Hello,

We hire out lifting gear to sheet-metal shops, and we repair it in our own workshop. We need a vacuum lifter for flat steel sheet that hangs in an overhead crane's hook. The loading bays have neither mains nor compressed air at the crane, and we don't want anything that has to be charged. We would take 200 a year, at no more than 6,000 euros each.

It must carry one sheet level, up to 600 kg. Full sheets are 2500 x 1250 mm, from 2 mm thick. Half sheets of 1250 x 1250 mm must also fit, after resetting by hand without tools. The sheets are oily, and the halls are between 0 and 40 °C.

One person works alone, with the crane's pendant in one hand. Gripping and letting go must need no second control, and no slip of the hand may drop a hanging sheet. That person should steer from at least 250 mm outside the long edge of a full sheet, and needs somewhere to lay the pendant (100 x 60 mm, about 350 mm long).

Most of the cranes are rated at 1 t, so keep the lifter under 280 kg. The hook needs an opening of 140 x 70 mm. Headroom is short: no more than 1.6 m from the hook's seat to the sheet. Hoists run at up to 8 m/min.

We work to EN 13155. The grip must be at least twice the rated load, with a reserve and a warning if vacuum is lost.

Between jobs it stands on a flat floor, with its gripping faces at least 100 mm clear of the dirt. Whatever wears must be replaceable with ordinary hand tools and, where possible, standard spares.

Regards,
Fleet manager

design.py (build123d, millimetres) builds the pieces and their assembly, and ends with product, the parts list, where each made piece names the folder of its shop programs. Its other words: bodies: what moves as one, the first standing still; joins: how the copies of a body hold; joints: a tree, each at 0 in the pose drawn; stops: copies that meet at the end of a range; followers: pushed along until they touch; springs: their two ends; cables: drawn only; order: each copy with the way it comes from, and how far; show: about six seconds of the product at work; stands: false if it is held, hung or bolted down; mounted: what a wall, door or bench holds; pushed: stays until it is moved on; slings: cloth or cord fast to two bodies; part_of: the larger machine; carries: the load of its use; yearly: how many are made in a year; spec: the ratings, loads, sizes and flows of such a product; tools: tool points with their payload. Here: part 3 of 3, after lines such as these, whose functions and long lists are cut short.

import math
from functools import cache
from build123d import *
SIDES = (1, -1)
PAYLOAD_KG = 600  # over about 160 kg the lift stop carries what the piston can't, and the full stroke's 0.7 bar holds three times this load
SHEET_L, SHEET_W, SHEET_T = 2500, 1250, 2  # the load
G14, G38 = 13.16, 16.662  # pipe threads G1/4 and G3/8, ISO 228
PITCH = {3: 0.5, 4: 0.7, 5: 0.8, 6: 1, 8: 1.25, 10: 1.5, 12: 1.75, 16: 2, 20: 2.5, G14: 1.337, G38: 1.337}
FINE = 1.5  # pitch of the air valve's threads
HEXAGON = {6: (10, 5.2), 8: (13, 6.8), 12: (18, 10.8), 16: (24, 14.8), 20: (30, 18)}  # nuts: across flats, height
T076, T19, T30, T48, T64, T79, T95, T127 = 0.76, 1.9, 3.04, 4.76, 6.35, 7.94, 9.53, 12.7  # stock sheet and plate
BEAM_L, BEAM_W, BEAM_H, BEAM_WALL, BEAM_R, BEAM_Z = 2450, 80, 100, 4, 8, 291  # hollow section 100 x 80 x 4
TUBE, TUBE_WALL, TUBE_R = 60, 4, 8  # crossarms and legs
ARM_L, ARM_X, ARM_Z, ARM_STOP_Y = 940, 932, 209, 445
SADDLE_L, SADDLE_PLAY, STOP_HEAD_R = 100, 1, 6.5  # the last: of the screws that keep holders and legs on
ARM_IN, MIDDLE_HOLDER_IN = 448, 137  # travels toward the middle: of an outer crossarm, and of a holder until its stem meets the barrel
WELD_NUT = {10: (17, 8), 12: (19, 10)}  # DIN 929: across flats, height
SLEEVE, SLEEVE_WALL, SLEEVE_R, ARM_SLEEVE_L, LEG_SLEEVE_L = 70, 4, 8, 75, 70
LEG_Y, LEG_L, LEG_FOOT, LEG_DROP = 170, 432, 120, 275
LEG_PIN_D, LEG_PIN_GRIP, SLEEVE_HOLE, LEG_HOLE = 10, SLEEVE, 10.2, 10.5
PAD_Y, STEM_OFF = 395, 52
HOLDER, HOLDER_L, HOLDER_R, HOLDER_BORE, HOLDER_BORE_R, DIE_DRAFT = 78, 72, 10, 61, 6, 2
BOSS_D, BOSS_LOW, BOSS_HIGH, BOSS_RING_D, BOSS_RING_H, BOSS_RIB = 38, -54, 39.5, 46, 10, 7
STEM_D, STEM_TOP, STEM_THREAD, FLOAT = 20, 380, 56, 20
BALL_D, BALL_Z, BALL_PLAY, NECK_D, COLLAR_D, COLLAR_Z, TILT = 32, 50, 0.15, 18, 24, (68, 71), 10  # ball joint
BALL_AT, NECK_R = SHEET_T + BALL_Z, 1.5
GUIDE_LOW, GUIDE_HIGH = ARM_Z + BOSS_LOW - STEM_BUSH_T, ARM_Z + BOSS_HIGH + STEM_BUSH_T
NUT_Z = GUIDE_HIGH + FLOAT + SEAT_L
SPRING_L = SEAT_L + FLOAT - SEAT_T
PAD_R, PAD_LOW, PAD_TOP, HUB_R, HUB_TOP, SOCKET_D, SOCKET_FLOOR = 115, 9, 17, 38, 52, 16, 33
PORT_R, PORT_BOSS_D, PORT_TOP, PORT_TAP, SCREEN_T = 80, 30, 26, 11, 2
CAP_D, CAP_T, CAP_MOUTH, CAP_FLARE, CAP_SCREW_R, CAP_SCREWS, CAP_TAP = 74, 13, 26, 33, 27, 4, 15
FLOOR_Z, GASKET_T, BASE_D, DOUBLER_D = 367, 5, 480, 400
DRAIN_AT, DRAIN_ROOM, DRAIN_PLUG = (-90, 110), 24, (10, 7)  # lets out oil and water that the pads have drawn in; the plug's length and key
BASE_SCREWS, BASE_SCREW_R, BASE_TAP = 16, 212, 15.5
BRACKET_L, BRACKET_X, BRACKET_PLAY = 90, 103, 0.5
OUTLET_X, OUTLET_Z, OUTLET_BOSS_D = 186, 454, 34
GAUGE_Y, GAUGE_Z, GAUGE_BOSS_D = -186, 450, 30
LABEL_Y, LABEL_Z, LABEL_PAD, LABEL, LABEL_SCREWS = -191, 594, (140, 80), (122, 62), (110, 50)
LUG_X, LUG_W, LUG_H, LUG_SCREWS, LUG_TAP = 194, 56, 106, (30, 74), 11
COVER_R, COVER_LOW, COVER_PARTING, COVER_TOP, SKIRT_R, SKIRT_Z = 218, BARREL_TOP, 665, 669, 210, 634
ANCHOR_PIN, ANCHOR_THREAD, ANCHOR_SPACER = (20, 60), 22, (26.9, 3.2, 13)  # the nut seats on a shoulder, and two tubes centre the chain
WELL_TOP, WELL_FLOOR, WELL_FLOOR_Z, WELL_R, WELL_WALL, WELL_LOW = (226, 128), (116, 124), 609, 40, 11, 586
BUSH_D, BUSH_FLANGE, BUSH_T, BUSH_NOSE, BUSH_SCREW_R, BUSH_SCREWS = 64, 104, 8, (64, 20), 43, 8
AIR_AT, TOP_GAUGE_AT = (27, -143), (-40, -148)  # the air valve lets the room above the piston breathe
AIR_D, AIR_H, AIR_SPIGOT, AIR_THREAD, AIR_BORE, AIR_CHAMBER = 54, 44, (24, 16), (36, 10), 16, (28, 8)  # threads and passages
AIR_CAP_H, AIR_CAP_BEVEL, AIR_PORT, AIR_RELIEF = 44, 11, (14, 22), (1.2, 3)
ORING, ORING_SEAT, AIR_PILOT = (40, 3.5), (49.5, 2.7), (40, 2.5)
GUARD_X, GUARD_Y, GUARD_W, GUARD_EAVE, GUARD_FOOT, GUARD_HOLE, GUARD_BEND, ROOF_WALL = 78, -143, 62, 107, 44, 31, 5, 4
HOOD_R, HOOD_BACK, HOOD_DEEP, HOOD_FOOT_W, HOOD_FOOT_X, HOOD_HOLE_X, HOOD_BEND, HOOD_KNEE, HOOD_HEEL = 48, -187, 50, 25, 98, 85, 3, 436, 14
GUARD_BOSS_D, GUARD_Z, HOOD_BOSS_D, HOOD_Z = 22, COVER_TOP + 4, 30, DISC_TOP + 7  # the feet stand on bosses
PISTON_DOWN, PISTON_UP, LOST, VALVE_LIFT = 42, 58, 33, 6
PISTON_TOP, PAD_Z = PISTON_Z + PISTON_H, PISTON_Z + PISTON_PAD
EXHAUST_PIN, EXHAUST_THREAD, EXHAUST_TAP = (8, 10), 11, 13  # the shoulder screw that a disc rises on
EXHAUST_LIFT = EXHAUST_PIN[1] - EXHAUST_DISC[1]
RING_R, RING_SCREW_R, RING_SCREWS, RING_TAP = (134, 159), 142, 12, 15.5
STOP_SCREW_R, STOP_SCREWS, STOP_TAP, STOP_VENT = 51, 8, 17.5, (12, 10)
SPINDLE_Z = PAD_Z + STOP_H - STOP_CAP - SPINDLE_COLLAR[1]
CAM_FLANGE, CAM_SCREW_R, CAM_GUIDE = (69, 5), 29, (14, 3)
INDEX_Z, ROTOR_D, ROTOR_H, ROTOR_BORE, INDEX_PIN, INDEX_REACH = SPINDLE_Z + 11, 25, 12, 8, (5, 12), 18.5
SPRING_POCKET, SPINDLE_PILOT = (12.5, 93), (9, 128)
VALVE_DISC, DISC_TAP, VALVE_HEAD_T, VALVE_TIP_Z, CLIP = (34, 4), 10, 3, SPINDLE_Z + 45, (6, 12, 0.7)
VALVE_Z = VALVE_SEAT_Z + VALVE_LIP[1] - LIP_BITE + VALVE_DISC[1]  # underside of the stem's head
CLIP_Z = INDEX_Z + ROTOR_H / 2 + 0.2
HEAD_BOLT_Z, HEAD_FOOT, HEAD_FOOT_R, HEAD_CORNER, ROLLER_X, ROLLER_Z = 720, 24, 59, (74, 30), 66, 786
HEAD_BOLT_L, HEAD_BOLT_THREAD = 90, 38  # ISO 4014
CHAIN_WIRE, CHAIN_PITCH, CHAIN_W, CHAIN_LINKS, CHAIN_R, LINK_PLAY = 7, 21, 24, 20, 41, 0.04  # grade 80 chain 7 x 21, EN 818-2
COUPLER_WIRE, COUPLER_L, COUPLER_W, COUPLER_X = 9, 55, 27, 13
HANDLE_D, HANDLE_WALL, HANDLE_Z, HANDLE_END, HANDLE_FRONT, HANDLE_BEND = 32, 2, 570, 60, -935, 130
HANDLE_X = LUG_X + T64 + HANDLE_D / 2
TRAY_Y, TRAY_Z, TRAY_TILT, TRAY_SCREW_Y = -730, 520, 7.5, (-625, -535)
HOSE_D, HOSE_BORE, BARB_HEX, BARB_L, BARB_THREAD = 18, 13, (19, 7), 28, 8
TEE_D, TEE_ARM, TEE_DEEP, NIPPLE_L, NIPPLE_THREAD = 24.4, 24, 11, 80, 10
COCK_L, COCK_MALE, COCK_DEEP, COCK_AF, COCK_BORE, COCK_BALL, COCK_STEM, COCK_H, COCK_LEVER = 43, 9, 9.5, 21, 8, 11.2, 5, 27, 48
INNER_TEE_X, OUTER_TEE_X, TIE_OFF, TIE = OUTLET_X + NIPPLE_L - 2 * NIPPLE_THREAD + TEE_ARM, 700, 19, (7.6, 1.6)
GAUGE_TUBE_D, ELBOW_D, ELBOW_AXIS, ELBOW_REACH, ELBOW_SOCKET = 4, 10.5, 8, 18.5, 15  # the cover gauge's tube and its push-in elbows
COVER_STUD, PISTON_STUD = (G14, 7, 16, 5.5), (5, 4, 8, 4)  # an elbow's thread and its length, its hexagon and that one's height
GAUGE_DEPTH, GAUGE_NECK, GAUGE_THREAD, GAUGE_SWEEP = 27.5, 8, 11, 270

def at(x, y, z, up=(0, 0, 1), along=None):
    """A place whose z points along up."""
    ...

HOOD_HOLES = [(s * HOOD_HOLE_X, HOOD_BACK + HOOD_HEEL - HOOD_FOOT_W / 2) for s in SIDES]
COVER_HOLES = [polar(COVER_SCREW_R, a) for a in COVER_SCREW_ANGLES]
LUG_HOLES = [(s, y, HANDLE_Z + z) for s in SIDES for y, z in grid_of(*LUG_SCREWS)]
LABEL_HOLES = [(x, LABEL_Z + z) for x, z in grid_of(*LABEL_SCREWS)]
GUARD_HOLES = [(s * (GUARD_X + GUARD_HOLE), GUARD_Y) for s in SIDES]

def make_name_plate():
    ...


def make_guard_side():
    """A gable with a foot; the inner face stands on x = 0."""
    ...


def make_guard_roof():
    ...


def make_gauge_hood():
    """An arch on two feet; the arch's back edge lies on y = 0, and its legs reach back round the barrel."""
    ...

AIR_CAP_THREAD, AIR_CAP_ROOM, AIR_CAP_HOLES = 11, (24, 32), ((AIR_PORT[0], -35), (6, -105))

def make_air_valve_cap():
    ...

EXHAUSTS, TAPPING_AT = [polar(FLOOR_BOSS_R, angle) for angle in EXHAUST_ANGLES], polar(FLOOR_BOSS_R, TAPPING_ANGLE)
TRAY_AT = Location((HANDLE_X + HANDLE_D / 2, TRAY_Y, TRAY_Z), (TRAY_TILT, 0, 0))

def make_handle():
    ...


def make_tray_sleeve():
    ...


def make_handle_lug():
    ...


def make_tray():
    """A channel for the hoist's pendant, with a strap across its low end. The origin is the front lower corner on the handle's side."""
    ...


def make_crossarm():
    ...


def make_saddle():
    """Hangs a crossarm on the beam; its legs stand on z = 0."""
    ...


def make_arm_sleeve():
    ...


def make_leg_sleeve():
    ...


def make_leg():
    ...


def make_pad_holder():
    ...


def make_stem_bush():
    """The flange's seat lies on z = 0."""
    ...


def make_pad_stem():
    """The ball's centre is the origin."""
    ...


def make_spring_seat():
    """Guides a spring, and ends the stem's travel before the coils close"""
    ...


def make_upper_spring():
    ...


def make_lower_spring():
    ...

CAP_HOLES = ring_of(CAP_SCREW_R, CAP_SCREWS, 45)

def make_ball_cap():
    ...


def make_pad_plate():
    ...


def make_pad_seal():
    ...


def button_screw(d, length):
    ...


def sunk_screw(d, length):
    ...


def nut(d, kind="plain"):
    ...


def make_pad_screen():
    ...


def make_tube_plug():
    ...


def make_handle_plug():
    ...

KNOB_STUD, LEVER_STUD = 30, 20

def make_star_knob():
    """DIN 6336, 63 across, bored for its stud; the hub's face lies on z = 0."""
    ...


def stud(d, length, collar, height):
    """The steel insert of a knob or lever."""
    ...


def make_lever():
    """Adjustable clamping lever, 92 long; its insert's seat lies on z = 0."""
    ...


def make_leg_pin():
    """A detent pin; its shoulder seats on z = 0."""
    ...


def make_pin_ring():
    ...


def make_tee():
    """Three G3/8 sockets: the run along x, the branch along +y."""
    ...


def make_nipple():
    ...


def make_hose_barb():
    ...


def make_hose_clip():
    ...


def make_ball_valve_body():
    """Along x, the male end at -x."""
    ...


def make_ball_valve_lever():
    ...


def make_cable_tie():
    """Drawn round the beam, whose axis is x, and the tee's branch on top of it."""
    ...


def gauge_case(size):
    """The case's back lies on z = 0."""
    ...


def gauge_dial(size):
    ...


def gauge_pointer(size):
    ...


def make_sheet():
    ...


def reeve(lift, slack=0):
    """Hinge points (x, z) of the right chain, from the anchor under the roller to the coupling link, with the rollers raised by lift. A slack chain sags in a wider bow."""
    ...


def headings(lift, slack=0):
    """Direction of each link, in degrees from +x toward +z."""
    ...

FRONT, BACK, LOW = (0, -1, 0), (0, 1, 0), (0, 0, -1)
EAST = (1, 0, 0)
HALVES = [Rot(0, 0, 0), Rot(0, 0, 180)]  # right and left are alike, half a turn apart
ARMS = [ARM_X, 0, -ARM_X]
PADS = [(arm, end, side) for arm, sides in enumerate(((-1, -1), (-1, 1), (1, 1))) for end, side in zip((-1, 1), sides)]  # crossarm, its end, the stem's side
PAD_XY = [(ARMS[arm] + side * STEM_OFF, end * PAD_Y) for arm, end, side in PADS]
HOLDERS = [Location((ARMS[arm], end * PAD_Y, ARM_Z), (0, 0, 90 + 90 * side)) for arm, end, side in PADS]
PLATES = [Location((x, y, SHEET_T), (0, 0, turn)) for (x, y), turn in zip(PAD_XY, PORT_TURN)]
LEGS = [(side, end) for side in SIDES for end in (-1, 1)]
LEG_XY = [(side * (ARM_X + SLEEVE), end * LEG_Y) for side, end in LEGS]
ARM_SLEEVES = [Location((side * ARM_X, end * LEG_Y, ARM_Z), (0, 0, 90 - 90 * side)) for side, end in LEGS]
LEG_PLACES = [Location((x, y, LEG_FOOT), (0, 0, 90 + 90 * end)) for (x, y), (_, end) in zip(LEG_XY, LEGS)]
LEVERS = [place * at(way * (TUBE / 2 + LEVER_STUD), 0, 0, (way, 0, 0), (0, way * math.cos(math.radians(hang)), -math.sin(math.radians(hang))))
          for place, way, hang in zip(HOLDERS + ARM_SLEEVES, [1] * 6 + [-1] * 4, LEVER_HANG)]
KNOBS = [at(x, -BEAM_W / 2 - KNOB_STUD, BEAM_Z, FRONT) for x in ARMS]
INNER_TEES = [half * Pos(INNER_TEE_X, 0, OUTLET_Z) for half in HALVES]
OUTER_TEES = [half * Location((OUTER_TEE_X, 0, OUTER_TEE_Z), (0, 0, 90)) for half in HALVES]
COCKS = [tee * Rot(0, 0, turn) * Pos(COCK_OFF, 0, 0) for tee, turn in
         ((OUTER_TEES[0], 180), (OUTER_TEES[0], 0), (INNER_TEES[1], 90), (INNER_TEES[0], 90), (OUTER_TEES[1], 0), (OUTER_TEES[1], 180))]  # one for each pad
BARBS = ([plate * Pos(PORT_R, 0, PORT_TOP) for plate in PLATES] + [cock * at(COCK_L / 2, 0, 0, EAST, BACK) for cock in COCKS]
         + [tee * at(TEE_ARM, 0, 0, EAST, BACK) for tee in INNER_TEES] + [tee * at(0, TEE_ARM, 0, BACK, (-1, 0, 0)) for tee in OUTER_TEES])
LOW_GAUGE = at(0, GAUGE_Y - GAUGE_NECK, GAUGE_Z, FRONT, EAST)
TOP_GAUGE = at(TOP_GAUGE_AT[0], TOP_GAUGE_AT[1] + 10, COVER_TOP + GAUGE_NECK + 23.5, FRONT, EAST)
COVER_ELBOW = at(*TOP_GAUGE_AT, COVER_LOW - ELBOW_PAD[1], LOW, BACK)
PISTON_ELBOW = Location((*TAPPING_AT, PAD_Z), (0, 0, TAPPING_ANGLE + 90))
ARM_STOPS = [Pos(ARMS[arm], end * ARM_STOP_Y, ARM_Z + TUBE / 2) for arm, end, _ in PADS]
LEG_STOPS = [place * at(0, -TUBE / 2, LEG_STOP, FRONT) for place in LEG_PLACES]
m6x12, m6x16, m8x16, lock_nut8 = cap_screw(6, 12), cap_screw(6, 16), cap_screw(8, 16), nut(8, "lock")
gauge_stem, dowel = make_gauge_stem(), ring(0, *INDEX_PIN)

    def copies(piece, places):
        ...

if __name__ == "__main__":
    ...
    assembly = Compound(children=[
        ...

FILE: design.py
        Pos(*AIR_AT, COVER_TOP + AIR_H) * make_air_valve_cap(),  # Air valve cap-1
        Pos(*TOP_GAUGE_AT, COVER_TOP) * gauge_stem,  # Cover gauge stem-1
        TOP_GAUGE * gauge_case(50),  # Cover gauge case-1
        TOP_GAUGE * gauge_dial(50),  # Cover gauge dial-1
        TOP_GAUGE * gauge_pointer(50),  # Cover gauge pointer-1
        at(0, GAUGE_Y, GAUGE_Z, FRONT) * gauge_stem,  # Vacuum gauge stem-1
        LOW_GAUGE * gauge_case(63),  # Vacuum gauge case-1
        LOW_GAUGE * gauge_dial(63),  # Vacuum gauge dial-1
        LOW_GAUGE * gauge_pointer(63),  # Vacuum gauge pointer-1
        *copies(make_guard_side(), [Pos(0, GUARD_Y, GUARD_Z) * half * Pos(GUARD_X, 0) for half in HALVES]),  # Guard side
        Location((0, GUARD_Y, GUARD_Z + GUARD_EAVE + GUARD_W / 2 - 1), (225, 0, 0)) * make_guard_roof(),  # Guard roof-1
        *copies(m6x12, [Pos(x, y, GUARD_Z + T48) for x, y in GUARD_HOLES]),  # Guard screw
        Pos(0, HOOD_BACK, HOOD_Z) * make_gauge_hood(),  # Gauge hood-1
        *copies(m6x12, [Pos(x, y, HOOD_Z + T30) for x, y in HOOD_HOLES]),  # Hood screw
        at(0, LABEL_Y, LABEL_Z, FRONT, EAST) * make_name_plate(),  # Name plate-1
        *copies(button_screw(3, 6), [at(x, LABEL_Y - T076, z, FRONT) for x, z in LABEL_HOLES]),  # Plate screw
        Pos(0, 0, HANDLE_Z) * make_handle(),  # Handle-1
        *copies(make_handle_lug(), [at(s * LUG_X, 0, HANDLE_Z, (s, 0, 0), (0, s, 0)) for s in SIDES]),  # Handle lug
        *copies(m6x16, [at(s * (LUG_X + T64), y, z, (s, 0, 0)) for s, y, z in LUG_HOLES]),  # Lug screw
        *copies(make_handle_plug(), [at(s * HANDLE_X, HANDLE_END, HANDLE_Z, BACK) for s in SIDES]),  # Handle plug
        *copies(make_tray_sleeve(), [at(HANDLE_X - HANDLE_D / 2, y, HANDLE_Z, EAST) for y in TRAY_SCREW_Y]),  # Tray sleeve
        TRAY_AT * make_tray(),  # Tray-1
        *copies(button_screw(6, 45), [at(HANDLE_X - HANDLE_D / 2, y, HANDLE_Z, (-1, 0, 0)) for y in TRAY_SCREW_Y]),  # Tray screw
        *copies(nut(6, "lock"), [at(HANDLE_X + HANDLE_D / 2 + T19, y, HANDLE_Z, EAST) for y in TRAY_SCREW_Y]),  # Tray nut
        *copies(make_crossarm(), [Pos(x, 0, ARM_Z) for x in ARMS]),  # Crossarm
        *copies(make_saddle(), [Pos(x, 0, ARM_Z + TUBE / 2) for x in ARMS]),  # Saddle
        *copies(nut(12, "weld"), [at(x, -BEAM_W / 2 - SADDLE_PLAY - T64, BEAM_Z, FRONT) for x in ARMS]),  # Saddle nut
        *copies(make_star_knob(), KNOBS),  # Star knob
        *copies(stud(12, KNOB_STUD, 13, 16), KNOBS),  # Knob stud
        *copies(m8x16, ARM_STOPS),  # Arm stop screw
        *copies(lock_nut8, [place * at(0, 0, -TUBE_WALL, LOW) for place in ARM_STOPS]),  # Arm stop nut
        *copies(make_tube_plug(), [at(ARMS[arm], end * ARM_L / 2, ARM_Z, (0, end, 0), EAST) for arm, end, _ in PADS] + [place * Pos(0, 0, LEG_L) for place in LEG_PLACES]),  # Tube plug
        *copies(make_arm_sleeve(), ARM_SLEEVES),  # Arm sleeve
        *copies(make_leg_sleeve(), [Pos(x, y, ARM_Z) for x, y in LEG_XY]),  # Leg sleeve
        *copies(nut(10, "weld"), [place * at(-SLEEVE / 2, 0, 0, (-1, 0, 0)) for place in ARM_SLEEVES]),  # Sleeve nut
        *copies(make_leg(), LEG_PLACES),  # Leg
        *copies(m8x16, LEG_STOPS),  # Leg stop screw
        *copies(lock_nut8, [place * at(0, 0, -TUBE_WALL, LOW) for place in LEG_STOPS]),  # Leg stop nut
        *copies(make_leg_pin(), [at(x, y - SLEEVE / 2, ARM_Z, FRONT, EAST) for x, y in LEG_XY]),  # Leg pin
        *copies(make_pin_ring(), [at(x, y - SLEEVE / 2 - 9, ARM_Z - 18.6, FRONT) for x, y in LEG_XY]),  # Pin ring
        *copies(make_lever(), LEVERS),  # Lever
        *copies(stud(10, LEVER_STUD, 18.5, 9), LEVERS),  # Lever stud
        *copies(make_pad_holder(), HOLDERS),  # Pad holder
        *copies(make_stem_bush(), [place for x, y in PAD_XY for place in (at(x, y, ARM_Z + BOSS_LOW, LOW), Pos(x, y, ARM_Z + BOSS_HIGH))]),  # Stem bush
        *copies(make_pad_stem(), [Pos(x, y, BALL_AT) for x, y in PAD_XY]),  # Pad stem
        *copies(make_spring_seat(), [place for x, y in PAD_XY for place in (Pos(x, y, COLLAR_Z[1]), at(x, y, NUT_Z, LOW))]),  # Spring seat
        *copies(make_lower_spring(), [Pos(x, y, GUIDE_LOW - SPRING_L) for x, y in PAD_XY]),  # Lower spring
        *copies(make_upper_spring(), [Pos(x, y, GUIDE_HIGH) for x, y in PAD_XY]),  # Upper spring
        *copies(nut(20), [Pos(x, y, NUT_Z) for x, y in PAD_XY]),  # Stem nut
        *copies(nut(20, "lock"), [Location((x, y, NUT_Z + HEXAGON[20][1]), (0, 0, 30)) for x, y in PAD_XY]),  # Stem lock nut
        *copies(make_pad_plate(), PLATES),  # Pad plate
        *copies(make_pad_seal(), PLATES),  # Pad seal
        *copies(make_pad_screen(), [plate * Pos(PORT_R, 0, PAD_LOW) for plate in PLATES]),  # Pad screen
        *copies(make_ball_cap(), [plate * Pos(0, 0, HUB_TOP) for plate in PLATES]),  # Ball cap
        *copies(sunk_screw(6, 25), [plate * Pos(x, y, HUB_TOP + CAP_T) for plate in PLATES for x, y in CAP_HOLES]),  # Cap screw
        *copies(make_nipple(), [half * at(OUTLET_X - NIPPLE_THREAD, 0, OUTLET_Z, EAST) for half in HALVES]),  # Nipple
        *copies(make_tee(), INNER_TEES + OUTER_TEES),  # Tee
        *copies(make_ball_valve_body(), COCKS),  # Ball valve
        *copies(make_ball_valve_lever(), COCKS),  # Valve lever
        *copies(make_hose_barb(), BARBS),  # Hose barb
        *copies(make_hose_clip(), [barb * Pos(0, 0, BARB_HEX[1] + 14) * Rot(0, 0, 90) for barb in BARBS]),  # Hose clip
        *copies(make_cable_tie(), [half * Pos(OUTER_TEE_X - TIE_OFF, 0, BEAM_Z) for half in HALVES]),  # Cable tie
        make_sheet(),  # Sheet-1
    ])

# ================================================================ the product
STEEL, S355, YELLOW, ZINC, BLACK = "mild steel S235", "structural steel S355", "#e8b020 paint", "zinc steel", "blackened steel"
SLING = "two-leg lifting chain sling, grade 80, chain 7 x 21, master link 16, WLL 2 t"
KNOB, LEVER = "star grip 63 with steel stud M12 x 30, DIN 6336", "adjustable clamping lever M10 x 20, lever 92 mm"
COCK, PIN = "ball valve G3/8, male to female, lever handle, for vacuum", "detent pin 10 x 70 with pull ring, stainless"
ELBOW = "positionable elbow with lock nut, {}, push-in for 4 mm tube, nickel-plated brass, for vacuum"
GAUGES = {"Cover gauge": "vacuum gauge 50, -1 to 0 bar, G1/4 below", "Vacuum gauge": "vacuum gauge 63, -1 to 0 bar, G1/4 at the back"}


def named(piece, *numbers):
    return [f"{piece}-{n}" for n in numbers]


def every(piece, count):
    return named(piece, *range(1, count + 1))


def made(name, material, finish, **more):
    return {name: {"folder": name.lower().replace(" ", "_"), "material": material, "finish": finish, **more}}


def bought(name, what, material, finish, grams, *threads):
    return {name: {"bought": what, "material": material, "finish": finish, "grams": grams, **({"threads": list(threads)} if threads else {})}}


def thread(male, d, start, end, pitch=None):
    """Between two points, or two heights on the piece's z axis."""
    start, end = (v if isinstance(v, tuple) else (0, 0, v) for v in (start, end))
    return {"male": male, "d": d, "pitch": pitch or PITCH[d], "from": start, "to": end}


PIECES = (

    made("Beam", S355, ZINC) | made("Beam end", STEEL, ZINC) | made("Beam sleeve", STEEL, ZINC) | made("Crossarm", S355, ZINC) | made("Saddle", STEEL, ZINC)
    | made("Base plate", STEEL, YELLOW) | made("Beam bracket", STEEL, YELLOW) | made("Gasket", "rubber NBR", "black rubber")
    | made("Barrel", "cast iron", YELLOW) | made("Cover", "ductile iron", YELLOW) | made("Guide bush", "phosphor bronze", "bronze")
    | made("Diaphragm", "rubber NBR", "black rubber") | made("Piston", "aluminium A356", "aluminium") | made("Clamp ring", STEEL, ZINC)
    | made("Valve seat", "brass C360", "brass") | made("Lift stop", "steel C45", ZINC) | made("Spindle", "steel C45", "chrome")
    | made("Upper cam", "case-hardening steel 16MnCr5", BLACK) | made("Lower cam", "case-hardening steel 16MnCr5", BLACK)
    | made("Valve stem", "stainless steel 303", "stainless steel") | made("Valve disc", "rubber NBR", "black rubber") | made("Index rotor", "phosphor bronze", "bronze")
    | made("Valve spring", "stainless steel 304", "stainless steel") | made("Head plate", S355, "#14171d paint")
    | made("Roller pin", "alloy steel 42CrMo4", ZINC) | made("Chain roller", "alloy steel 42CrMo4", BLACK) | made("Anchor spacer", STEEL, ZINC)
    | made("Air valve body", "aluminium 6061-T6", "aluminium",
           threads=[thread(True, AIR_SPIGOT[0], -AIR_SPIGOT[1], -AIR_PILOT[1] - AIR_RELIEF[1], FINE), thread(True, AIR_THREAD[0], AIR_H + 3, AIR_H + AIR_THREAD[1], FINE)])
    | made("Air valve cap", "aluminium 6061-T6", "aluminium", threads=[thread(False, AIR_THREAD[0], 0, AIR_CAP_THREAD, FINE)]) | made("Air valve disc", "acetal (POM)", "white plastic")
    | made("Guard side", STEEL, YELLOW) | made("Guard roof", STEEL, YELLOW) | made("Gauge hood", STEEL, YELLOW) | made("Name plate", "aluminium 5052-H32", "aluminium")
    | made("Handle", STEEL, YELLOW) | made("Handle lug", STEEL, YELLOW) | made("Tray sleeve", STEEL, YELLOW) | made("Tray", "steel DC01", YELLOW)
    | made("Arm sleeve", STEEL, YELLOW) | made("Leg sleeve", STEEL, YELLOW) | made("Leg", STEEL, YELLOW)
    | made("Pad holder", "aluminium A356", "aluminium") | made("Stem bush", "acetal (POM)", "light grey plastic") | made("Pad stem", "steel C45", ZINC)
    | made("Spring seat", "free-cutting steel 11SMnPb30", ZINC) | made("Lower spring", "spring steel", ZINC) | made("Upper spring", "spring steel", ZINC)
    | made("Pad plate", "aluminium A356", "aluminium") | made("Pad seal", "rubber NBR", "#1f5fd0 rubber") | made("Ball cap", "steel C45", ZINC)
    | made("Exhaust disc", "rubber NBR", "black rubber") | made("Base doubler", STEEL, YELLOW)
    | {name: {"bought": what} for name, what in {
        "Beam nut": "ISO7040 M12", "Base screw": "ISO10642 M8x25", "Cover dowel": "ISO2338 6x16", "Cover screw": "ISO4762 M6x25", "Bush screw": "ISO4762 M8x25",
        "Buffer": "FOOT 20x3", "Ring screw": "ISO4762 M6x20", "Lift stop screw": "ISO4762 M10x50", "Cam dowel": "ISO2338 5x12", "Cam screw": "ISO10642 M4x12",
        "Disc screw": "ISO7380 M5x8", "Rotor clip": "DIN6799 6", "Head washer": "ISO7089 M16", "Head nut": "ISO7040 M16",
        "Pin washer": "ISO7089 M16", "Pin nut": "ISO7040 M16", "Anchor washer": "ISO7089 M16", "Anchor nut": "DIN1587 M16",
        "O-ring": "ORING 40x3.5", "Plate screw": "ISO7380 M3x6", "Tray screw": "ISO7380 M6x45",
        "Tray nut": "ISO7040 M6", "Arm stop nut": "ISO7040 M8", "Leg stop nut": "ISO7040 M8", "Stem nut": "ISO4032 M20", "Stem lock nut": "ISO7040 M20"}.items()}
    | {"Beam bolt": {"bought": "ISO4762 M12x120", "finish": BLACK}, "Lug screw": {"bought": "ISO4762 M6x16", "finish": BLACK}}
    | {name: {"bought": what, "finish": ZINC} for name, what in {
        "Beam stop screw": "ISO4762 M10x16", "Arm stop screw": "ISO4762 M8x16", "Leg stop screw": "ISO4762 M8x16", "Guard screw": "ISO4762 M6x12", "Hood screw": "ISO4762 M6x12",
        "Cap screw": "ISO10642 M6x25"}.items()}
    | bought("Stop washer", "large or penny washer ISO7093 M10, 30 x 2.5, zinc steel", "mild steel", ZINC, 12.2)
    | bought("Disc washer", "large or penny washer ISO7093 M5, 15 x 1, zinc steel", "mild steel", ZINC, 1.2)
    | bought("Base spacer", "thick washer DIN 7349 M8, 21 x 4, zinc steel", "mild steel", ZINC, 9.1)
    | bought("Anchor lock washer", "spring lock washer M16, DIN 127 B, 16.2 x 27.4 x 3.5", "zinc steel", ZINC, 9.2)
    | bought("Head bolt", "hexagon bolt with plain shank M16 x 90, ISO 4014, 10.9", "alloy steel 10.9", ZINC, 175, thread(True, 16, HEAD_BOLT_THREAD - HEAD_BOLT_L, -HEAD_BOLT_L))
    | bought("Index pin", "hardened dowel pin 5 m6 x 12, steel, ISO 8734", "bearing steel 100Cr6, hardened", "steel", 1.8)
    | bought("Exhaust screw", "shoulder screw 8 x 10, M6, ISO 7379, 12.9", "alloy steel 12.9", BLACK, 11.1, thread(True, 6, -2.6, -EXHAUST_THREAD))
    | bought("Drain plug", "taper screw plug DIN906 R1/4, steel, hexagon socket 7", STEEL, BLACK, 8.1, thread(True, G14, 0, -DRAIN_PLUG[0]))
    | bought("Wiper", "rod wiper 50 x 56 x 5/7, NBR in a steel case", "rubber NBR", "black rubber", 7)
    | bought("Diaphragm ply", "knitted polyester sleeving 0.5 thick, dipped for bonding to rubber", "fabric", "grey fabric", 70)
    | bought("Cover elbow", ELBOW.format("G1/4"), "brass", "nickel", 34, thread(True, COVER_STUD[0], 0, -COVER_STUD[1]))
    | bought("Piston elbow", ELBOW.format("M5"), "brass", "nickel", 18, thread(True, PISTON_STUD[0], 0, -PISTON_STUD[1]))
    | bought("Anchor bolt", "shoulder screw 20 x 60, M16, ISO 7379, 12.9", "alloy steel 12.9", BLACK, 248, thread(True, 16, -4.8, -ANCHOR_THREAD))
    | bought("Saddle nut", "weld nut DIN 929 M12, unplated", "mild steel", ZINC, 15, thread(False, 12, 0, WELD_NUT[12][1]))
    | bought("Sleeve nut", "weld nut DIN 929 M10, unplated", "mild steel", YELLOW, 10, thread(False, 10, 0, WELD_NUT[10][1]))
    | bought("Grease nipple", "straight cone-head greaser M6, DIN 71412", "brass", "brass", 3.1, thread(True, 6, -5.5, 0))
    | bought("Roller bush", "wrapped composite bush 25 x 28 x 15", "mild steel strip with sintered bronze and PTFE lining", "tin-plated steel", 14)
    | bought("End link", SLING, "alloy steel", BLACK, 95) | bought("Chain link", SLING, "alloy steel", "#14171d paint", 23)
    | bought("Coupling link", SLING, "alloy steel", "#b3202c paint", 105) | bought("Master link", SLING, "alloy steel", "#b3202c paint", 730)
    | {name: entry for (gauge, what), case in zip(GAUGES.items(), (59, 77)) for name, entry in (
        bought(f"{gauge} stem", what, "brass", "brass", 25, thread(True, G14, 0, -GAUGE_THREAD)) | bought(f"{gauge} case", what, STEEL, "black paint", case)
        | bought(f"{gauge} dial", what, "aluminium", "white paint", case / 25) | bought(f"{gauge} pointer", what, "aluminium", "black paint", 0.3)).items()}
    | bought("Handle plug", "domed tube end plug for tube dia. 32 x 2", "polyethylene", "#e8b020 plastic", 9)
    | bought("Tube plug", "tube end plug for tube 60 x 60 x 4", "polyethylene", "black plastic", 38)
    | bought("Star knob", KNOB, "pa6, glass-filled", "black plastic", 65) | bought("Knob stud", KNOB, "zinc steel", ZINC, 43, thread(True, 12, 0, -KNOB_STUD))
    | bought("Lever", LEVER, "zinc die casting", "black powder coat", 135) | bought("Lever stud", LEVER, "mild steel", BLACK, 31, thread(True, 10, 0, -LEVER_STUD))
    | bought("Leg pin", PIN, "stainless steel 304", "stainless steel", 58) | bought("Pin ring", PIN, "stainless steel 304", "stainless steel", 3.5)
    | bought("Pad screen", "press-in filter screen 15.5 x 2, 0.25 mm mesh", "brass", "brass", 2.3)
    | bought("Nipple", "long hexagon nipple G3/8 x 80, brass", "brass", "brass", 110, thread(True, G38, 0, NIPPLE_THREAD), thread(True, G38, NIPPLE_L - NIPPLE_THREAD, NIPPLE_L))
    | bought("Tee", "tee G3/8, three female ends, brass", "brass", "brass", 120,
             *[thread(False, G38, (x * TEE_ARM, y * TEE_ARM, 0), (x * (TEE_ARM - TEE_DEEP), y * (TEE_ARM - TEE_DEEP), 0)) for x, y in ((1, 0), (-1, 0), (0, 1))])
    | bought("Ball valve", COCK, "brass", "brass", 80, thread(True, G38, (-COCK_L / 2, 0, 0), (COCK_MALE - COCK_L / 2, 0, 0)), thread(False, G38, (COCK_L / 2, 0, 0), (COCK_L / 2 - COCK_DEEP, 0, 0)))
    | bought("Valve lever", COCK, "zinc steel", "black paint", 20)
    | bought("Hose barb", "hose barb fitting G3/8, hose 13 mm, straight, brass", "brass", "brass", 36.5, thread(True, G38, 0, -BARB_THREAD))
    | bought("Hose clip", "worm-drive hose clip 12-20, stainless", "stainless steel 304", "stainless steel", 10)
    | bought("Cable tie", "cable tie 7.6 x 450, nylon, 540 N", "pa66", "black plastic", 6)
)
PIECES["Sheet"] = {"bought": "steel sheet 2500 x 1250 x 2", "material": "steel DC01", "finish": "#6a6c74 steel", "grams": 49000, "prop": True}
PIECES["Cover"]["threads"] = [thread(False, AIR_SPIGOT[0], (*AIR_AT, COVER_TOP - ORING_SEAT[1]), (*AIR_AT, COVER_LOW), FINE)]

X, Y, Z = (1, 0, 0), (0, 1, 0), (0, 0, 1)
HANDS = {1: "right", -1: "left"}
EASED, HALF_TURN, PIN_OUT = 30, 180, LEG_PIN_GRIP + 5.2  # degrees by which a clamp is let go; pull that frees a leg from its pin
TEE_GAP = round(ARM_X - SADDLE_L / 2 - OUTER_TEE_X - math.sqrt(T64 * (TEE_D - T64)), 1)  # between an outer tee and its saddle
ARM_NAMES = ["right arm", "middle arm", "left arm"]
LINKS = {side: [f"End link-{n + 1}", *named("Chain link", *range(n * CHAIN_LINKS + 1, (n + 1) * CHAIN_LINKS + 1))] for n, side in enumerate(SIDES)}
HOOK = ["Master link-1", *every("Coupling link", 2)]
CLAMP_ON = [f"holder {n}" for n in range(1, 7)] + [f"leg bracket {n}" for n in range(1, 5)]
COCK_ON = ["right tee", "right tee", "frame", "frame", "left tee", "left tee"]
BARB_ON = [f"pad {n}" for n in range(1, 7)] + COCK_ON + ["frame", "frame", "right tee", "left tee"]


def point(place, *offset):
    return [round(v, 2) for v in (place * Pos(*offset)).position] if offset else [round(v, 2) for v in place.position]


def way(place):
    return [round(v, 4) for v in place.z_axis.direction]


def joint(name, kind, on, where, axis, span=None, **more):
    return {"name": name, "type": kind, "on": on, "moves": name, "at": where, "axis": axis, **({"range": span} if span else {}), **more}


def chain_pose(lift, slack=0):
    """Every link's hinge, with the rollers raised by lift."""
    turns = [0] + [now - drawn for now, drawn in zip(headings(lift, slack), headings(0))]
    return {f"{hand} link {k}": round(b - a, 2) for hand in HANDS.values() for k, (a, b) in enumerate(zip(turns, turns[1:]))} | {"hook": round(-turns[-1], 2)}


def raised(lift, slack=0):
    """Piston, spindle and chains together."""
    return {"piston": max(lift, -PISTON_DOWN), "spindle": min(lift + PISTON_DOWN, 0), **chain_pose(lift, slack)}


SAG = 12
FREED = [raised(PISTON_UP, SAG)] + 5 * [raised(-35, SAG)] + 2 * [raised(PISTON_UP)]
BODIES = {
    "frame": ["Beam-1"],
    "piston": ["Piston-1", "Clamp ring-1", "Valve seat-1", "Lift stop-1", *every("Buffer", 4), *every("Ring screw", RING_SCREWS), *every("Lift stop screw", STOP_SCREWS),
               *every("Exhaust screw", 2), "Piston elbow-1"],
    "spindle": ["Spindle-1", "Upper cam-1", "Lower cam-1", "Cam dowel-1", "Head bolt-1", "Head washer-1", "Head nut-1", *every("Cam screw", 4), *every("Head plate", 2),
                *every("Roller pin", 2), *every("Pin washer", 4), *every("Pin nut", 4), *every("Grease nipple", 2)],
    "valve": ["Valve stem-1", "Valve disc-1", "Disc washer-1", "Disc screw-1", "Rotor clip-1", "Valve spring-1"],
    "index": ["Index rotor-1", *every("Index pin", 2)],  # pins and cams are packed with grease
    "hook": HOOK, "sheet": ["Sheet-1"], "vacuum gauge": ["Vacuum gauge pointer-1"], "cover gauge": ["Cover gauge pointer-1"],
}
JOINTS = [
    joint("piston", "slide", "frame", (0, 0, WELL_LOW), Z, (-PISTON_DOWN, PISTON_UP), holds_by="load", after=chain_pose(-PISTON_DOWN)),
    joint("spindle", "slide", "piston", (0, 0, SPINDLE_Z), Z, (-LOST, 0), holds_by="load", after=chain_pose(-PISTON_DOWN - LOST) | {"piston": -PISTON_DOWN}),
    joint("valve", "slide", "piston", (0, 0, SPINDLE_Z), Z, (0, SPINDLE_Z - CAM_FLANGE[1] - VALVE_Z - VALVE_HEAD_T)),
    joint("index", "hinge", "valve", (0, 0, INDEX_Z), Z),
    joint("sheet", "slide", "frame", (0, 0, 0), LOW, (-FLOAT, 400), loose=True),  # it has no guide: the vacuum holds it to the pads
    joint("vacuum gauge", "hinge", "frame", point(LOW_GAUGE, 0, 0, GAUGE_DEPTH - 8), Y, (-GAUGE_SWEEP / 2, GAUGE_SWEEP / 2), holds_by="load"),
    joint("cover gauge", "hinge", "frame", point(TOP_GAUGE, 0, 0, GAUGE_DEPTH - 8), Y, (-GAUGE_SWEEP / 2, GAUGE_SWEEP / 2), holds_by="load"),
]
STOPS = [{"joint": "piston", "at": PISTON_UP, "between": ["Lift stop-1", "Guide bush-1"]}, {"joint": "piston", "at": -PISTON_DOWN, "between": ["Buffer-1", "Base plate-1"]},
         {"joint": "spindle", "at": 0, "between": ["Spindle-1", "Lift stop-1"]}, {"joint": "spindle", "at": -LOST, "between": ["Lower cam-1", "Piston-1"]}]
JOINS = [*[["Beam-1", piece, "weld"] for piece in every("Beam end", 2) + every("Beam sleeve", 2)],  # all welds are MAG
         *[["Base doubler-1", plate, "weld"] for plate in ["Base plate-1", *every("Beam bracket", 4)]],
         ["Cover dowel-1", "Barrel-1", "press"], ["Wiper-1", "Guide bush-1", "press"], ["Diaphragm-1", "Diaphragm ply-1", "overmould"],
         *[["Handle-1", piece, "weld"] for piece in every("Handle lug", 2) + every("Tray sleeve", 2)], *[["Guard roof-1", side, "weld"] for side in every("Guard side", 2)],
         *[["Handle-1", plug, "press"] for plug in every("Handle plug", 2)], *[["Piston-1", buffer, "glue"] for buffer in every("Buffer", 4)],  # the buffers are self-adhesive
         ["Valve seat-1", "Piston-1", "press"], ["Cam dowel-1", "Spindle-1", "press"], *[["Index rotor-1", pin, "press"] for pin in every("Index pin", 2)],
         *[["Master link-1", link, "linked"] for link in HOOK[1:]]]
SPRINGS = [{"copy": "Valve spring-1", "from": ["valve", (0, 0, CLIP_Z + CLIP[2])], "to": ["spindle", (0, 0, SPINDLE_Z + SPRING_POCKET[1])]}]

for n, (x, y) in enumerate(EXHAUSTS, 1):
    BODIES[f"exhaust {n}"] = [f"Exhaust disc-{n}"]
    JOINTS.append(joint(f"exhaust {n}", "slide", "piston", point(Pos(x, y, PAD_Z)), Z, (0, EXHAUST_LIFT), holds_by="load"))
    STOPS += [{"joint": f"exhaust {n}", "at": lift, "between": [f"Exhaust disc-{n}", other]} for lift, other in ((0, "Piston-1"), (EXHAUST_LIFT, f"Exhaust screw-{n}"))]

for n, (side, hand) in enumerate(HANDS.items(), 1):
    BODIES[f"{hand} roller"] = [f"Chain roller-{n}", *named("Roller bush", 2 * n - 1, 2 * n)]
    JOINTS.append(joint(f"{hand} roller", "hinge", "spindle", (side * ROLLER_X, 0, ROLLER_Z), (0, side, 0)))
    JOINS += [[f"Chain roller-{n}", bush, "press"] for bush in BODIES[f"{hand} roller"][1:]]
    for k, (link, (x, z)) in enumerate(zip(LINKS[side], reeve(0))):
        BODIES[f"{hand} link {k}"] = [link]
        JOINTS.append(joint(f"{hand} link {k}", "hinge", f"{hand} link {k - 1}" if k else "frame", (round(side * x, 2), 0, round(z, 2)), (0, -side, 0), slack=True, holds_by="load",
                            **({"after": FREED[k]} if k < len(FREED) else {})))
    BODIES[f"{hand} tee"] = [f"Tee-{n + 2}", f"Cable tie-{n}"]  # pushed along the beam ahead of its crossarm
    # Inward it goes until its barb meets the base, and its feed hose lies in a coil; outward it is drawn after the saddle as far as that hose reaches
    JOINTS.append(joint(f"{hand} tee", "slide", "frame", (side * OUTER_TEE_X, 0, BEAM_Z), (side, 0, 0), (BASE_D / 2 + TEE_ARM + BARB_HEX[1] + BARB_L - OUTER_TEE_X, TEE_GAP),
                        holds_by=[f"Cable tie-{n}", "Beam-1"]))
    JOINS.append([f"Cable tie-{n}", f"Tee-{n + 2}", "tie"])
JOINTS.append(joint("hook", "hinge", f"right link {CHAIN_LINKS}", (COUPLER_X, 0, round(reeve(0)[-1][1], 2)), (0, -1, 0), slack=True, holds_by="load"))

for n, (arm, x) in enumerate(zip(ARM_NAMES, ARMS), 1):
    side = 1 if x >= 0 else -1
    span = (-ARM_IN, BEAM_L / 2 + T127 - SADDLE_L / 2 - ARM_X) if x else [s * (BRACKET_X - (BRACKET_L + SADDLE_L) / 2) for s in (-1, 1)]
    BODIES[arm] = [f"Crossarm-{n}", f"Saddle-{n}", f"Saddle nut-{n}", *[name for piece in ("Arm stop screw", "Arm stop nut", "Tube plug") for name in named(piece, 2 * n - 1, 2 * n)]]
    BODIES[f"knob {n}"] = [f"Star knob-{n}", f"Knob stud-{n}"]
    JOINTS += [joint(arm, "slide", "frame", (x, 0, BEAM_Z), (side, 0, 0), span, holds_by=[f"Knob stud-{n}", "Beam-1"],
                     after={f"knob {n}": HALF_TURN} | ({f"{HANDS[side]} tee": TEE_GAP - ARM_IN} if x else {})),
               joint(f"knob {n}", "screw", arm, point(KNOBS[n - 1]), FRONT, (0, 720), pitch=PITCH[12])]  # turned on, it comes right out
    JOINS += [[f"Saddle-{n}", f"Crossarm-{n}", "weld"], [f"Saddle nut-{n}", f"Saddle-{n}", "weld"], *[[plug, f"Crossarm-{n}", "press"] for plug in BODIES[arm][-2:]]]

for n, ((arm, end, _), (x, y)) in enumerate(zip(PADS, PAD_XY), 1):
    pair, inward = (2 * n - 1, 2 * n), LEG_Y + (ARM_SLEEVE_L + HOLDER_L) / 2 - PAD_Y if ARMS[arm] else -MIDDLE_HOLDER_IN
    BODIES[f"holder {n}"] = [f"Pad holder-{n}", *named("Stem bush", *pair)]
    BODIES[f"stem {n}"] = [f"Pad stem-{n}", f"Stem nut-{n}", f"Stem lock nut-{n}", f"Lower spring-{n}", f"Upper spring-{n}", *named("Spring seat", *pair)]
    BODIES[f"pad {n}"] = [f"Pad plate-{n}", f"Pad seal-{n}", f"Pad screen-{n}", f"Ball cap-{n}", *named("Cap screw", *range(4 * n - 3, 4 * n + 1))]
    JOINTS += [joint(f"holder {n}", "slide", ARM_NAMES[arm], (ARMS[arm], y, ARM_Z), (0, end, 0), (inward, ARM_STOP_Y - STOP_HEAD_R - HOLDER_L / 2 - PAD_Y),
                     holds_by=[f"Lever stud-{n}", f"Crossarm-{arm + 1}"], after={f"lever {n}": HALF_TURN}),
               joint(f"stem {n}", "slide", f"holder {n}", (x, y, ARM_Z), Z, (-FLOAT, FLOAT)),
               joint(f"pad {n}", "ball", f"stem {n}", (x, y, BALL_AT), Z, (-TILT, TILT), holds_by="load")]
    STOPS += [{"joint": f"stem {n}", "at": s * FLOAT, "between": [f"Spring seat-{k}", f"Stem bush-{k}"]} for s, k in zip(SIDES, pair)]
    JOINS += [[f"Pad seal-{n}", f"Pad plate-{n}", "snap"], [f"Pad screen-{n}", f"Pad plate-{n}", "press"], *[[bush, f"Pad holder-{n}", "press"] for bush in named("Stem bush", *pair)]]
    SPRINGS += [{"copy": f"Lower spring-{n}", "from": [f"stem {n}", (x, y, GUIDE_LOW - SPRING_L)], "to": [f"holder {n}", (x, y, GUIDE_LOW)]},
                {"copy": f"Upper spring-{n}", "from": [f"holder {n}", (x, y, GUIDE_HIGH)], "to": [f"stem {n}", (x, y, GUIDE_HIGH + SPRING_L)]}]

for n, ((side, end), (x, y)) in enumerate(zip(LEGS, LEG_XY), 1):
    BODIES[f"leg bracket {n}"] = [f"Arm sleeve-{n}", f"Leg sleeve-{n}", f"Sleeve nut-{n}"]
    BODIES[f"leg {n}"] = [f"Leg-{n}", f"Leg stop screw-{n}", f"Leg stop nut-{n}", f"Tube plug-{n + 6}"]
    BODIES[f"leg pin {n}"] = [f"Leg pin-{n}", f"Pin ring-{n}"]
    JOINTS += [joint(f"leg bracket {n}", "slide", f"{HANDS[side]} arm", (side * ARM_X, y, ARM_Z), (0, end, 0),
                     (BEAM_W / 2 + SADDLE_PLAY + T64 + ARM_SLEEVE_L / 2 - LEG_Y, PAD_Y - (ARM_SLEEVE_L + HOLDER_L) / 2 - LEG_Y),
                     holds_by=[f"Lever stud-{n + 6}", f"Crossarm-{2 - side}"], after={f"lever {n + 6}": EASED}),
               joint(f"leg pin {n}", "slide", f"leg bracket {n}", (x, y, ARM_Z), FRONT, (0, LEG_PIN_GRIP + 12), comes_out=True),
               joint(f"leg {n}", "slide", f"leg bracket {n}", (x, y, ARM_Z), Z, (-LEG_DROP, 0), holds_by=[f"Leg pin-{n}", f"Leg-{n}"], after={f"leg pin {n}": PIN_OUT}, comes_out=True)]
    JOINS += [[f"Leg sleeve-{n}", f"Arm sleeve-{n}", "weld"], [f"Sleeve nut-{n}", f"Arm sleeve-{n}", "weld"], [f"Tube plug-{n + 6}", f"Leg-{n}", "press"]]

for n, (place, on) in enumerate(zip(LEVERS, CLAMP_ON), 1):
    BODIES[f"lever {n}"] = [f"Lever-{n}", f"Lever stud-{n}"]
    JOINTS.append(joint(f"lever {n}", "screw", on, point(place), way(place), (0, 2 * HALF_TURN), pitch=PITCH[10]))  # turned on, it comes right out
for n, (place, on) in enumerate(zip(COCKS, COCK_ON), 1):
    BODIES[on].append(f"Ball valve-{n}")
    BODIES[f"shut-off {n}"] = [f"Valve lever-{n}"]
    JOINTS.append(joint(f"shut-off {n}", "hinge", on, point(place), LOW, (0, 90)))
for n, on in enumerate(BARB_ON, 1):
    BODIES[on] += [f"Hose barb-{n}", f"Hose clip-{n}"]


def hose(start, end, *between):
    """Clear PVC suction hose with a wire spiral, from one barb to another, by (body, point, direction)."""
    def on_barb(n, sign):
        return [[BARB_ON[n - 1], point(BARBS[n - 1], 0, 0, BARB_HEX[1] + z), [sign * v for v in way(BARBS[n - 1])]] for z in (2, BARB_L + 4)[::sign]]
    return {"d": HOSE_D, "finish": "#cdbcc4 plastic", "through": on_barb(start, 1) + [list(b) for b in between] + on_barb(end, -1)}


def in_elbow(body, place, stud, sign):
    """The gauge's tube where it leaves (1) or enters (-1) an elbow."""
    return [[body, point(place, x, 0, stud[3] + ELBOW_AXIS), [round(sign * v, 4) for v in place.x_axis.direction]] for x in (ELBOW_REACH - ELBOW_SOCKET + 1, ELBOW_REACH + 8)[::sign]]


# A polyurethane tube leads the vacuum from the piston's floor to the gauge on the cover; it winds round the spindle, and follows the stroke like a spring
GAUGE_TUBE = {"d": GAUGE_TUBE_D, "finish": "blue plastic", "through": [
    *in_elbow("frame", COVER_ELBOW, COVER_STUD, 1), ["frame", (-62, -94, 620), (-0.8, 0.4, -0.5)], ["piston", (-104, -10, 540), (0, 1, -0.7)], ["piston", (-55, 90, 482), (0.9, 0.5, -0.3)],
    ["piston", (15, 108, 460), (1, -0.1, -0.25)], *in_elbow("piston", PISTON_ELBOW, PISTON_STUD, -1)]}

# There is no electric supply: the hoist does all the work, and the only lines are eight vacuum hoses and the gauge's tube.
HOSES = [
    hose(7, 1, ("right tee", (655, -260, 328), (-0.2, -1, -0.2)), ("holder 1", (660, -425, 250), (0.5, -0.4, -0.8)), ("pad 1", (800, -470, 135), (0.75, 0, -0.65))),
    hose(8, 2, ("right tee", (735, 305, 338), (0.25, 1, -0.2)), ("holder 2", (805, 495, 220), (0.4, 0.2, -1))),
    hose(9, 3, ("frame", (-270, -270, 405), (0.15, -1, -0.45)), ("holder 3", (-195, -450, 280), (0.45, -0.35, -0.85))),
    hose(10, 4, ("frame", (265, 270, 415), (-0.15, 1, -0.55)), ("holder 4", (190, 345, 270), (-0.6, 0, -0.8))),
    hose(11, 5, ("left tee", (-770, -260, 382), (-0.4, -1, 0)), ("holder 5", (-825, -455, 255), (-0.05, -0.35, -1))),
    hose(12, 6, ("left tee", (-690, 290, 335), (0, 1, -0.2)), ("holder 6", (-760, 465, 230), (-0.6, 0.35, -0.75))),
    # The feed hoses bow out behind the beam, with the length for the whole travel of their tees
    hose(13, 15, ("frame", (410, 82, 418), (0, 1, -0.5)), ("frame", (480, 160, 355), (1, 0, -0.3)), ("right tee", (560, 80, 355), (0, -1, 0.05))),
    hose(14, 16, ("frame", (-412, 85, 445), (0, 1, -0.15)), ("frame", (-488, 168, 415), (-1, 0, -0.35)), ("left tee", (-560, 85, 372), (0, -1, -0.3))),
]


def put(copies, source=None, travel=60, **more):
    copies = [copies] if isinstance(copies, str) else copies
    return {"put": copies, **({"from": source, "travel": travel} if source else {}), **more}


def group(name, *steps):
    return {"group": name, "steps": list(steps)}


def fitted(name, source, travel, *steps):
    """Built aside, then put in as one."""
    return [group(name, *steps), put(f"@{name}", source, travel)]


def barb(n):
    return [put(f"Hose barb-{n}", way(BARBS[n - 1]), 30), put(f"Hose clip-{n}", way(BARBS[n - 1]), 30)]


def cock(n):
    along = [round(v) for v in COCKS[n - 1].x_axis.direction]
    return [put([f"Ball valve-{n}", f"Valve lever-{n}"], along, 30), *barb(n + 6)]


def lever(n):
    return put([f"Lever-{n}", f"Lever stud-{n}"], way(LEVERS[n - 1]), 30)


def pad_unit(n, end):
    return fitted(
        f"pad unit {n}", (0, end, 0), 130,
        put(f"Pad plate-{n}"), put(f"Pad screen-{n}", LOW, 15), put(f"Pad seal-{n}", LOW, 40), *barb(n), put(f"Pad stem-{n}", Z, 40), put(f"Ball cap-{n}", Z, 340),
        put(named("Cap screw", *range(4 * n - 3, 4 * n + 1)), Z, 30), put(f"Spring seat-{2 * n - 1}", Z, 320), put(f"Lower spring-{n}", Z, 320),
        *fitted(f"bushed holder {n}", Z, 240, put(f"Pad holder-{n}"), put(f"Stem bush-{2 * n - 1}", LOW, 30), put(f"Stem bush-{2 * n}", Z, 30)),
        put(f"Upper spring-{n}", Z, 140), put(f"Spring seat-{2 * n}", Z, 120), put(f"Stem nut-{n}", Z, 50), put(f"Stem lock nut-{n}", Z, 40))


def parking_leg(n, side, end):
    return [*fitted(f"leg bracket weldment {n}", (0, end, 0), 350, put(f"Arm sleeve-{n}"), put(f"Leg sleeve-{n}", (side, 0, 0)), put(f"Sleeve nut-{n}", (-side, 0, 0), 20)),
            lever(n + 6), put(f"Leg-{n}", Z, 140), put([f"Leg pin-{n}", f"Pin ring-{n}"], FRONT, 85), put(f"Leg stop screw-{n}", (0, end, 0), 20),
            put(f"Leg stop nut-{n}", path=[(0, -14 * end, 0), (0, 0, 40)]), put(f"Tube plug-{n + 6}", Z, 30)]


VALVE_UNIT = [
    put("Valve stem-1"), put("Valve disc-1", LOW, 20), put("Disc washer-1", LOW, 20), put("Disc screw-1", LOW, 20), put("Lower cam-1", Z, 60),
    *fitted("pinned rotor", Z, 50, put("Index rotor-1"), put("Index pin-1", X, 15), put("Index pin-2", (-1, 0, 0), 15)),
    put("Rotor clip-1", (-1, 0, 0), 30, aside={"Lower cam-1": (0, 0, -20)}), put("Valve spring-1", Z, 40),
    *fitted("spindle with cam", Z, 110, put("Spindle-1"), put("Upper cam-1", LOW, 70), put("Cam dowel-1", BACK, 20)), put(every("Cam screw", 4), LOW, 20)]
PISTON_UNIT = [
    put("Piston-1"), put("Valve seat-1", Z, 160), put(every("Buffer", 4), LOW, 10), put(every("Exhaust disc", 2), Z, 140), put(every("Exhaust screw", 2), Z, 140),
    put("Piston elbow-1", Z, 140), *fitted("spindle unit", Z, 160, *VALVE_UNIT), put("Lift stop-1", Z, 320),
    put(every("Lift stop screw", STOP_SCREWS), Z, 160), *fitted("diaphragm", Z, 260, put("Diaphragm ply-1"), put("Diaphragm-1", Z, 150)), put("Clamp ring-1", Z, 215),
    put(every("Ring screw", RING_SCREWS), Z, 120)]
HEAD = [
    put("Head plate-2"), put(every("Roller pin", 2), FRONT, 60),
    *[step for n in (1, 2) for step in fitted(f"bushed roller {n}", FRONT, 80, put(f"Chain roller-{n}"), put(f"Roller bush-{2 * n - 1}", FRONT, 25), put(f"Roller bush-{2 * n}", BACK, 25))],
    put("Head plate-1", FRONT),
    *[put(named(piece, first, first + 2), source, 40) for first, source in ((1, FRONT), (2, BACK)) for piece in ("Pin washer", "Pin nut")], put(every("Grease nipple", 2), FRONT, 20)]
GENERATOR = [
    put("Barrel-1"), put("Cover dowel-1", Z, 20), *fitted("piston unit", Z, 260, *PISTON_UNIT),
    *fitted("cover unit", Z, 200, put("Cover-1"), *fitted("bush with wiper", LOW, 40, put("Guide bush-1"), put("Wiper-1", Z, 15)), put(every("Bush screw", BUSH_SCREWS), LOW, 40),
            put("Cover elbow-1", LOW, 30)),
    put(every("Cover screw", len(COVER_HOLES)), Z, 40),  # the gauge's tube is pushed into its elbows just before the cover goes down
    *fitted("head", Z, 230, *HEAD), put("Head washer-1", Z, 190), put("Head nut-1", Z, 190), put("Head bolt-1", FRONT, 100),
    *[put(links, in_place="threaded") for links in (*LINKS[1], *LINKS[-1], HOOK)],
    put(every("Anchor spacer", 4), Z, 40), put(every("Anchor bolt", 2), BACK, 90), *[put(every(piece, 2), FRONT, 30) for piece in ("Anchor washer", "Anchor lock washer", "Anchor nut")],
    put("O-ring-1", Z, 20), put("Air valve body-1", Z, 30), put("Air valve disc-1", Z, 20), put("Air valve cap-1", Z, 30),
    *[put([f"{gauge} {part}-1" for part in ("stem", "case", "dial", "pointer")], source, 30) for gauge, source in zip(GAUGES, (Z, FRONT))],
    *fitted("guard", Z, 110, put("Guard roof-1"), put("Guard side-1", X, 20), put("Guard side-2", (-1, 0, 0), 20)), put(every("Guard screw", 2), Z, 20),
    put("Gauge hood-1", path=[(0, 0, 5), (0, -70, 0)]), put(every("Hood screw", 2), Z, 20), put("Name plate-1", FRONT, 40), put(every("Plate screw", 4), FRONT, 15),
    *fitted("base", LOW, 40, put("Base plate-1"), put("Base doubler-1", LOW, 20), put(every("Beam bracket", 4), LOW, 20), put("Drain plug-1", LOW, 25),
            put("Gasket-1", Z, 20), put(every("Base spacer", BASE_SCREWS), Z, 20)),
    put(every("Base screw", BASE_SCREWS), LOW, 40),
    *[step for n, side in enumerate(SIDES, 1) for step in (put(f"Nipple-{n}", (side, 0, 0), 30), put(f"Tee-{n}", (side, 0, 0), 30), *barb(12 + n), *cock(5 - n))]]
ORDER = [
    put("Beam-1"), put(every("Beam sleeve", 2), FRONT, 90), *[put(f"Beam end-{n}", (side, 0, 0), 20) for n, side in enumerate(SIDES, 1)],
    *[step for n, side, travel in ((2, 1, 1300), (1, 1, 370), (3, -1, 370)) for step in fitted(
        f"crossarm weldment {n}", (side, 0, 0), travel, put(f"Crossarm-{n}"), put(f"Saddle-{n}", Z, 20), put(f"Saddle nut-{n}", FRONT, 20))],
    *[put([f"Star knob-{n}", f"Knob stud-{n}"], FRONT, 40) for n in (1, 2, 3)],
    *[put(f"{piece}-{n}", (side, 0, 0), 25) for n, side in enumerate(SIDES, 1) for piece in ("Stop washer", "Beam stop screw")],
    *fitted("generator", Z, 130, *GENERATOR), put(every("Beam bolt", 2), FRONT, 130), put(every("Beam nut", 2), BACK, 30),
    *[step for n, (side, end) in enumerate(LEGS, 1) for step in parking_leg(n, side, end)],
    *[step for n, (_, end, _) in enumerate(PADS, 1) for step in (
        *pad_unit(n, end), lever(n), put(f"Arm stop screw-{n}", Z, 20), put(f"Arm stop nut-{n}", path=[(0, 0, -14), (0, 40 * end, 0)]), put(f"Tube plug-{n}", (0, end, 0), 30))],
    *[step for n, first in ((1, 1), (2, 5)) for step in (*fitted(f"outer tee {n}", Z, 40, put(f"Tee-{n + 2}"), *barb(14 + n), *cock(first), *cock(first + 1)), put(f"Cable tie-{n}", in_place="tied"))],
    *fitted("handle weldment", FRONT, 330, put("Handle-1"), put("Handle lug-1", (-1, 0, 0), 20), put("Handle lug-2", X, 20), put(every("Tray sleeve", 2), X, 40)),
    put(named("Lug screw", 1, 2, 3, 4), X, 25), put(named("Lug screw", 5, 6, 7, 8), (-1, 0, 0), 25), put(every("Handle plug", 2), BACK, 25),
    put("Tray-1", X, 30), put(every("Tray screw", 2), (-1, 0, 0), 55), put(every("Tray nut", 2), X, 20), put("Sheet-1", LOW, 50),
]


def hoist(start, end, seconds, valve=(0, 0), also=None, stride=12):
    count, steps = math.ceil(abs(end - start) / stride - 1e-6), []
    for k in range(1, count + 1):
        lift = round(start + (end - start) * k / count, 1)
        move = raised(lift) | {f"{hand} roller": round(1.1 * lift) for hand in HANDS.values()}
        move |= {name: round(a + (b - a) * k / count, 1) for name, (a, b) in ({"valve": valve} | (also or {})).items()}
        steps.append({"move": move, "seconds": round(seconds / count, 2), "steady": True})
    return steps


def slacken(was, becomes):
    """The spindle sinks through its lost motion and comes back; each way, a cam turns the rotor by 45 degrees."""
    stations = ((0, 0, was, 0), (VALVE_LIFT, 0.05, 0, 12), (23, 0.16, 0, 12), (32, 0.3, 0, 0.3), (LOST, 0.05, 0, 12),  # sunk by, seconds, valve, stride
                (18, 0.14, 0, 12), (9, 0.3, 0, 0.3), (VALVE_LIFT, 0.03, 0, 12), (0, 0.06, becomes, 12))
    return [step for (a, _, before, _), (b, seconds, after, stride) in zip(stations, stations[1:]) for step in hoist(-PISTON_DOWN - a, -PISTON_DOWN - b, seconds, (before, after), stride=stride)]


def pads(start, end):
    """The stems float, and the sheet goes with them."""
    return {f"stem {n}": (start, end) for n in range(1, len(PADS) + 1)} | {"sheet": (-start, -end)}


def all_of(kind, count, value):
    return {kind.format(n): value for n in range(1, count + 1)}


def there_and_back(eased, moved):
    """Clamps are eased, what they held is moved and put back, and they are tightened again."""
    return [{"move": {name: value * share for name, value in joints.items()}, "seconds": seconds} for joints, share, seconds in ((eased, 1, 0.15), (moved, 1, 0.55), (moved, 0, 0.55), (eased, 0, 0.15))]


VENTED, OPEN, SETTLED, CLEAR_OF = GAUGE_SWEEP / 2, (VALVE_LIFT, VALVE_LIFT), 10, 350
DIALS, BLOWING = ("vacuum gauge", "cover gauge"), all_of("exhaust {}", 2, (EXHAUST_LIFT, EXHAUST_LIFT))
SHOW = [
    *hoist(0, -PISTON_DOWN, 0.5, also=pads(0, SETTLED) | dict.fromkeys(DIALS, (0, VENTED))), *slacken(0, VALVE_LIFT),  # set the sheet down: the valve opens
    *hoist(-PISTON_DOWN, PISTON_UP, 0.9, OPEN, pads(SETTLED, 0) | {"sheet": (-SETTLED, CLEAR_OF)}),  # rise empty
    *there_and_back(all_of("knob {}", 3, HALF_TURN) | all_of("leg pin {}", 4, PIN_OUT), {"right arm": -160, "left arm": -160} | all_of("leg {}", 4, -LEG_DROP)),
    *there_and_back(all_of("lever {}", 6, HALF_TURN), all_of("holder {}", 6, -110) | all_of("pad {}.tilt", 6, TILT)),
    *hoist(PISTON_UP, -PISTON_DOWN, 0.9, OPEN, {"sheet": (CLEAR_OF, 0)} | BLOWING), {"move": all_of("exhaust {}", 2, 0), "seconds": 0.05},  # land on the next sheet
    *slacken(VALVE_LIFT, 0),  # the valve shuts
    *hoist(-PISTON_DOWN, 0, 0.7, also=dict.fromkeys(DIALS, (VENTED, 0))),  # the piston draws the vacuum, and the sheet follows
]

FLOWS = [  # air let in from the cover to a middle pad's hose, and the shut-off of an outer pad; the bars are below the air outside
    {"of": "air", "bar": 0.7, "in": point(Pos(*AIR_AT, COVER_TOP + AIR_H)), "out": point(BARBS[8], 0, 0, BARB_L), "open": {"valve": VALVE_LIFT}, "shut": {"valve": 0}, "bore": VALVE_LIFT - 1},
    {"of": "air", "bar": 0.7, "in": point(BARBS[6], 0, 0, BARB_L), "out": point(BARBS[14], 0, 0, BARB_L), "open": {"shut-off 1": 0}, "shut": {"shut-off 1": 90}, "bore": VALVE_LIFT - 1},
]

product = {
    "name": "Self-powered vacuum sheet lifter, six pads", "yearly": 200,
    "pieces": PIECES, "bodies": BODIES, "joins": JOINS, "joints": JOINTS, "stops": STOPS, "springs": SPRINGS, "cables": [*HOSES, GAUGE_TUBE], "order": ORDER, "show": SHOW,
    "followers": [{"joint": "index", "between": ["Index pin-1", "Upper cam-1", "Lower cam-1"], "pushed": True}],
    "slings": [[layer, "frame", "piston"] for layer in ("Diaphragm-1", "Diaphragm ply-1")],  # it rolls and is never taut: the piston's stops end the stroke
    "tools": [{"on": f"Pad plate-{n}", "at": (x, y, SHEET_T), "payload_kg": PAYLOAD_KG / len(PADS)} for n, (x, y) in enumerate(PAD_XY, 1)],
    "stands": False, "mounted": ["Master link-1"], "part_of": "overhead crane",
    "carries": [{"on": every("Pad plate", len(PADS)), "newtons": round(PAYLOAD_KG * 9.81)}],
    "spec": {"grams": 240000,
             "flows": FLOWS},
}
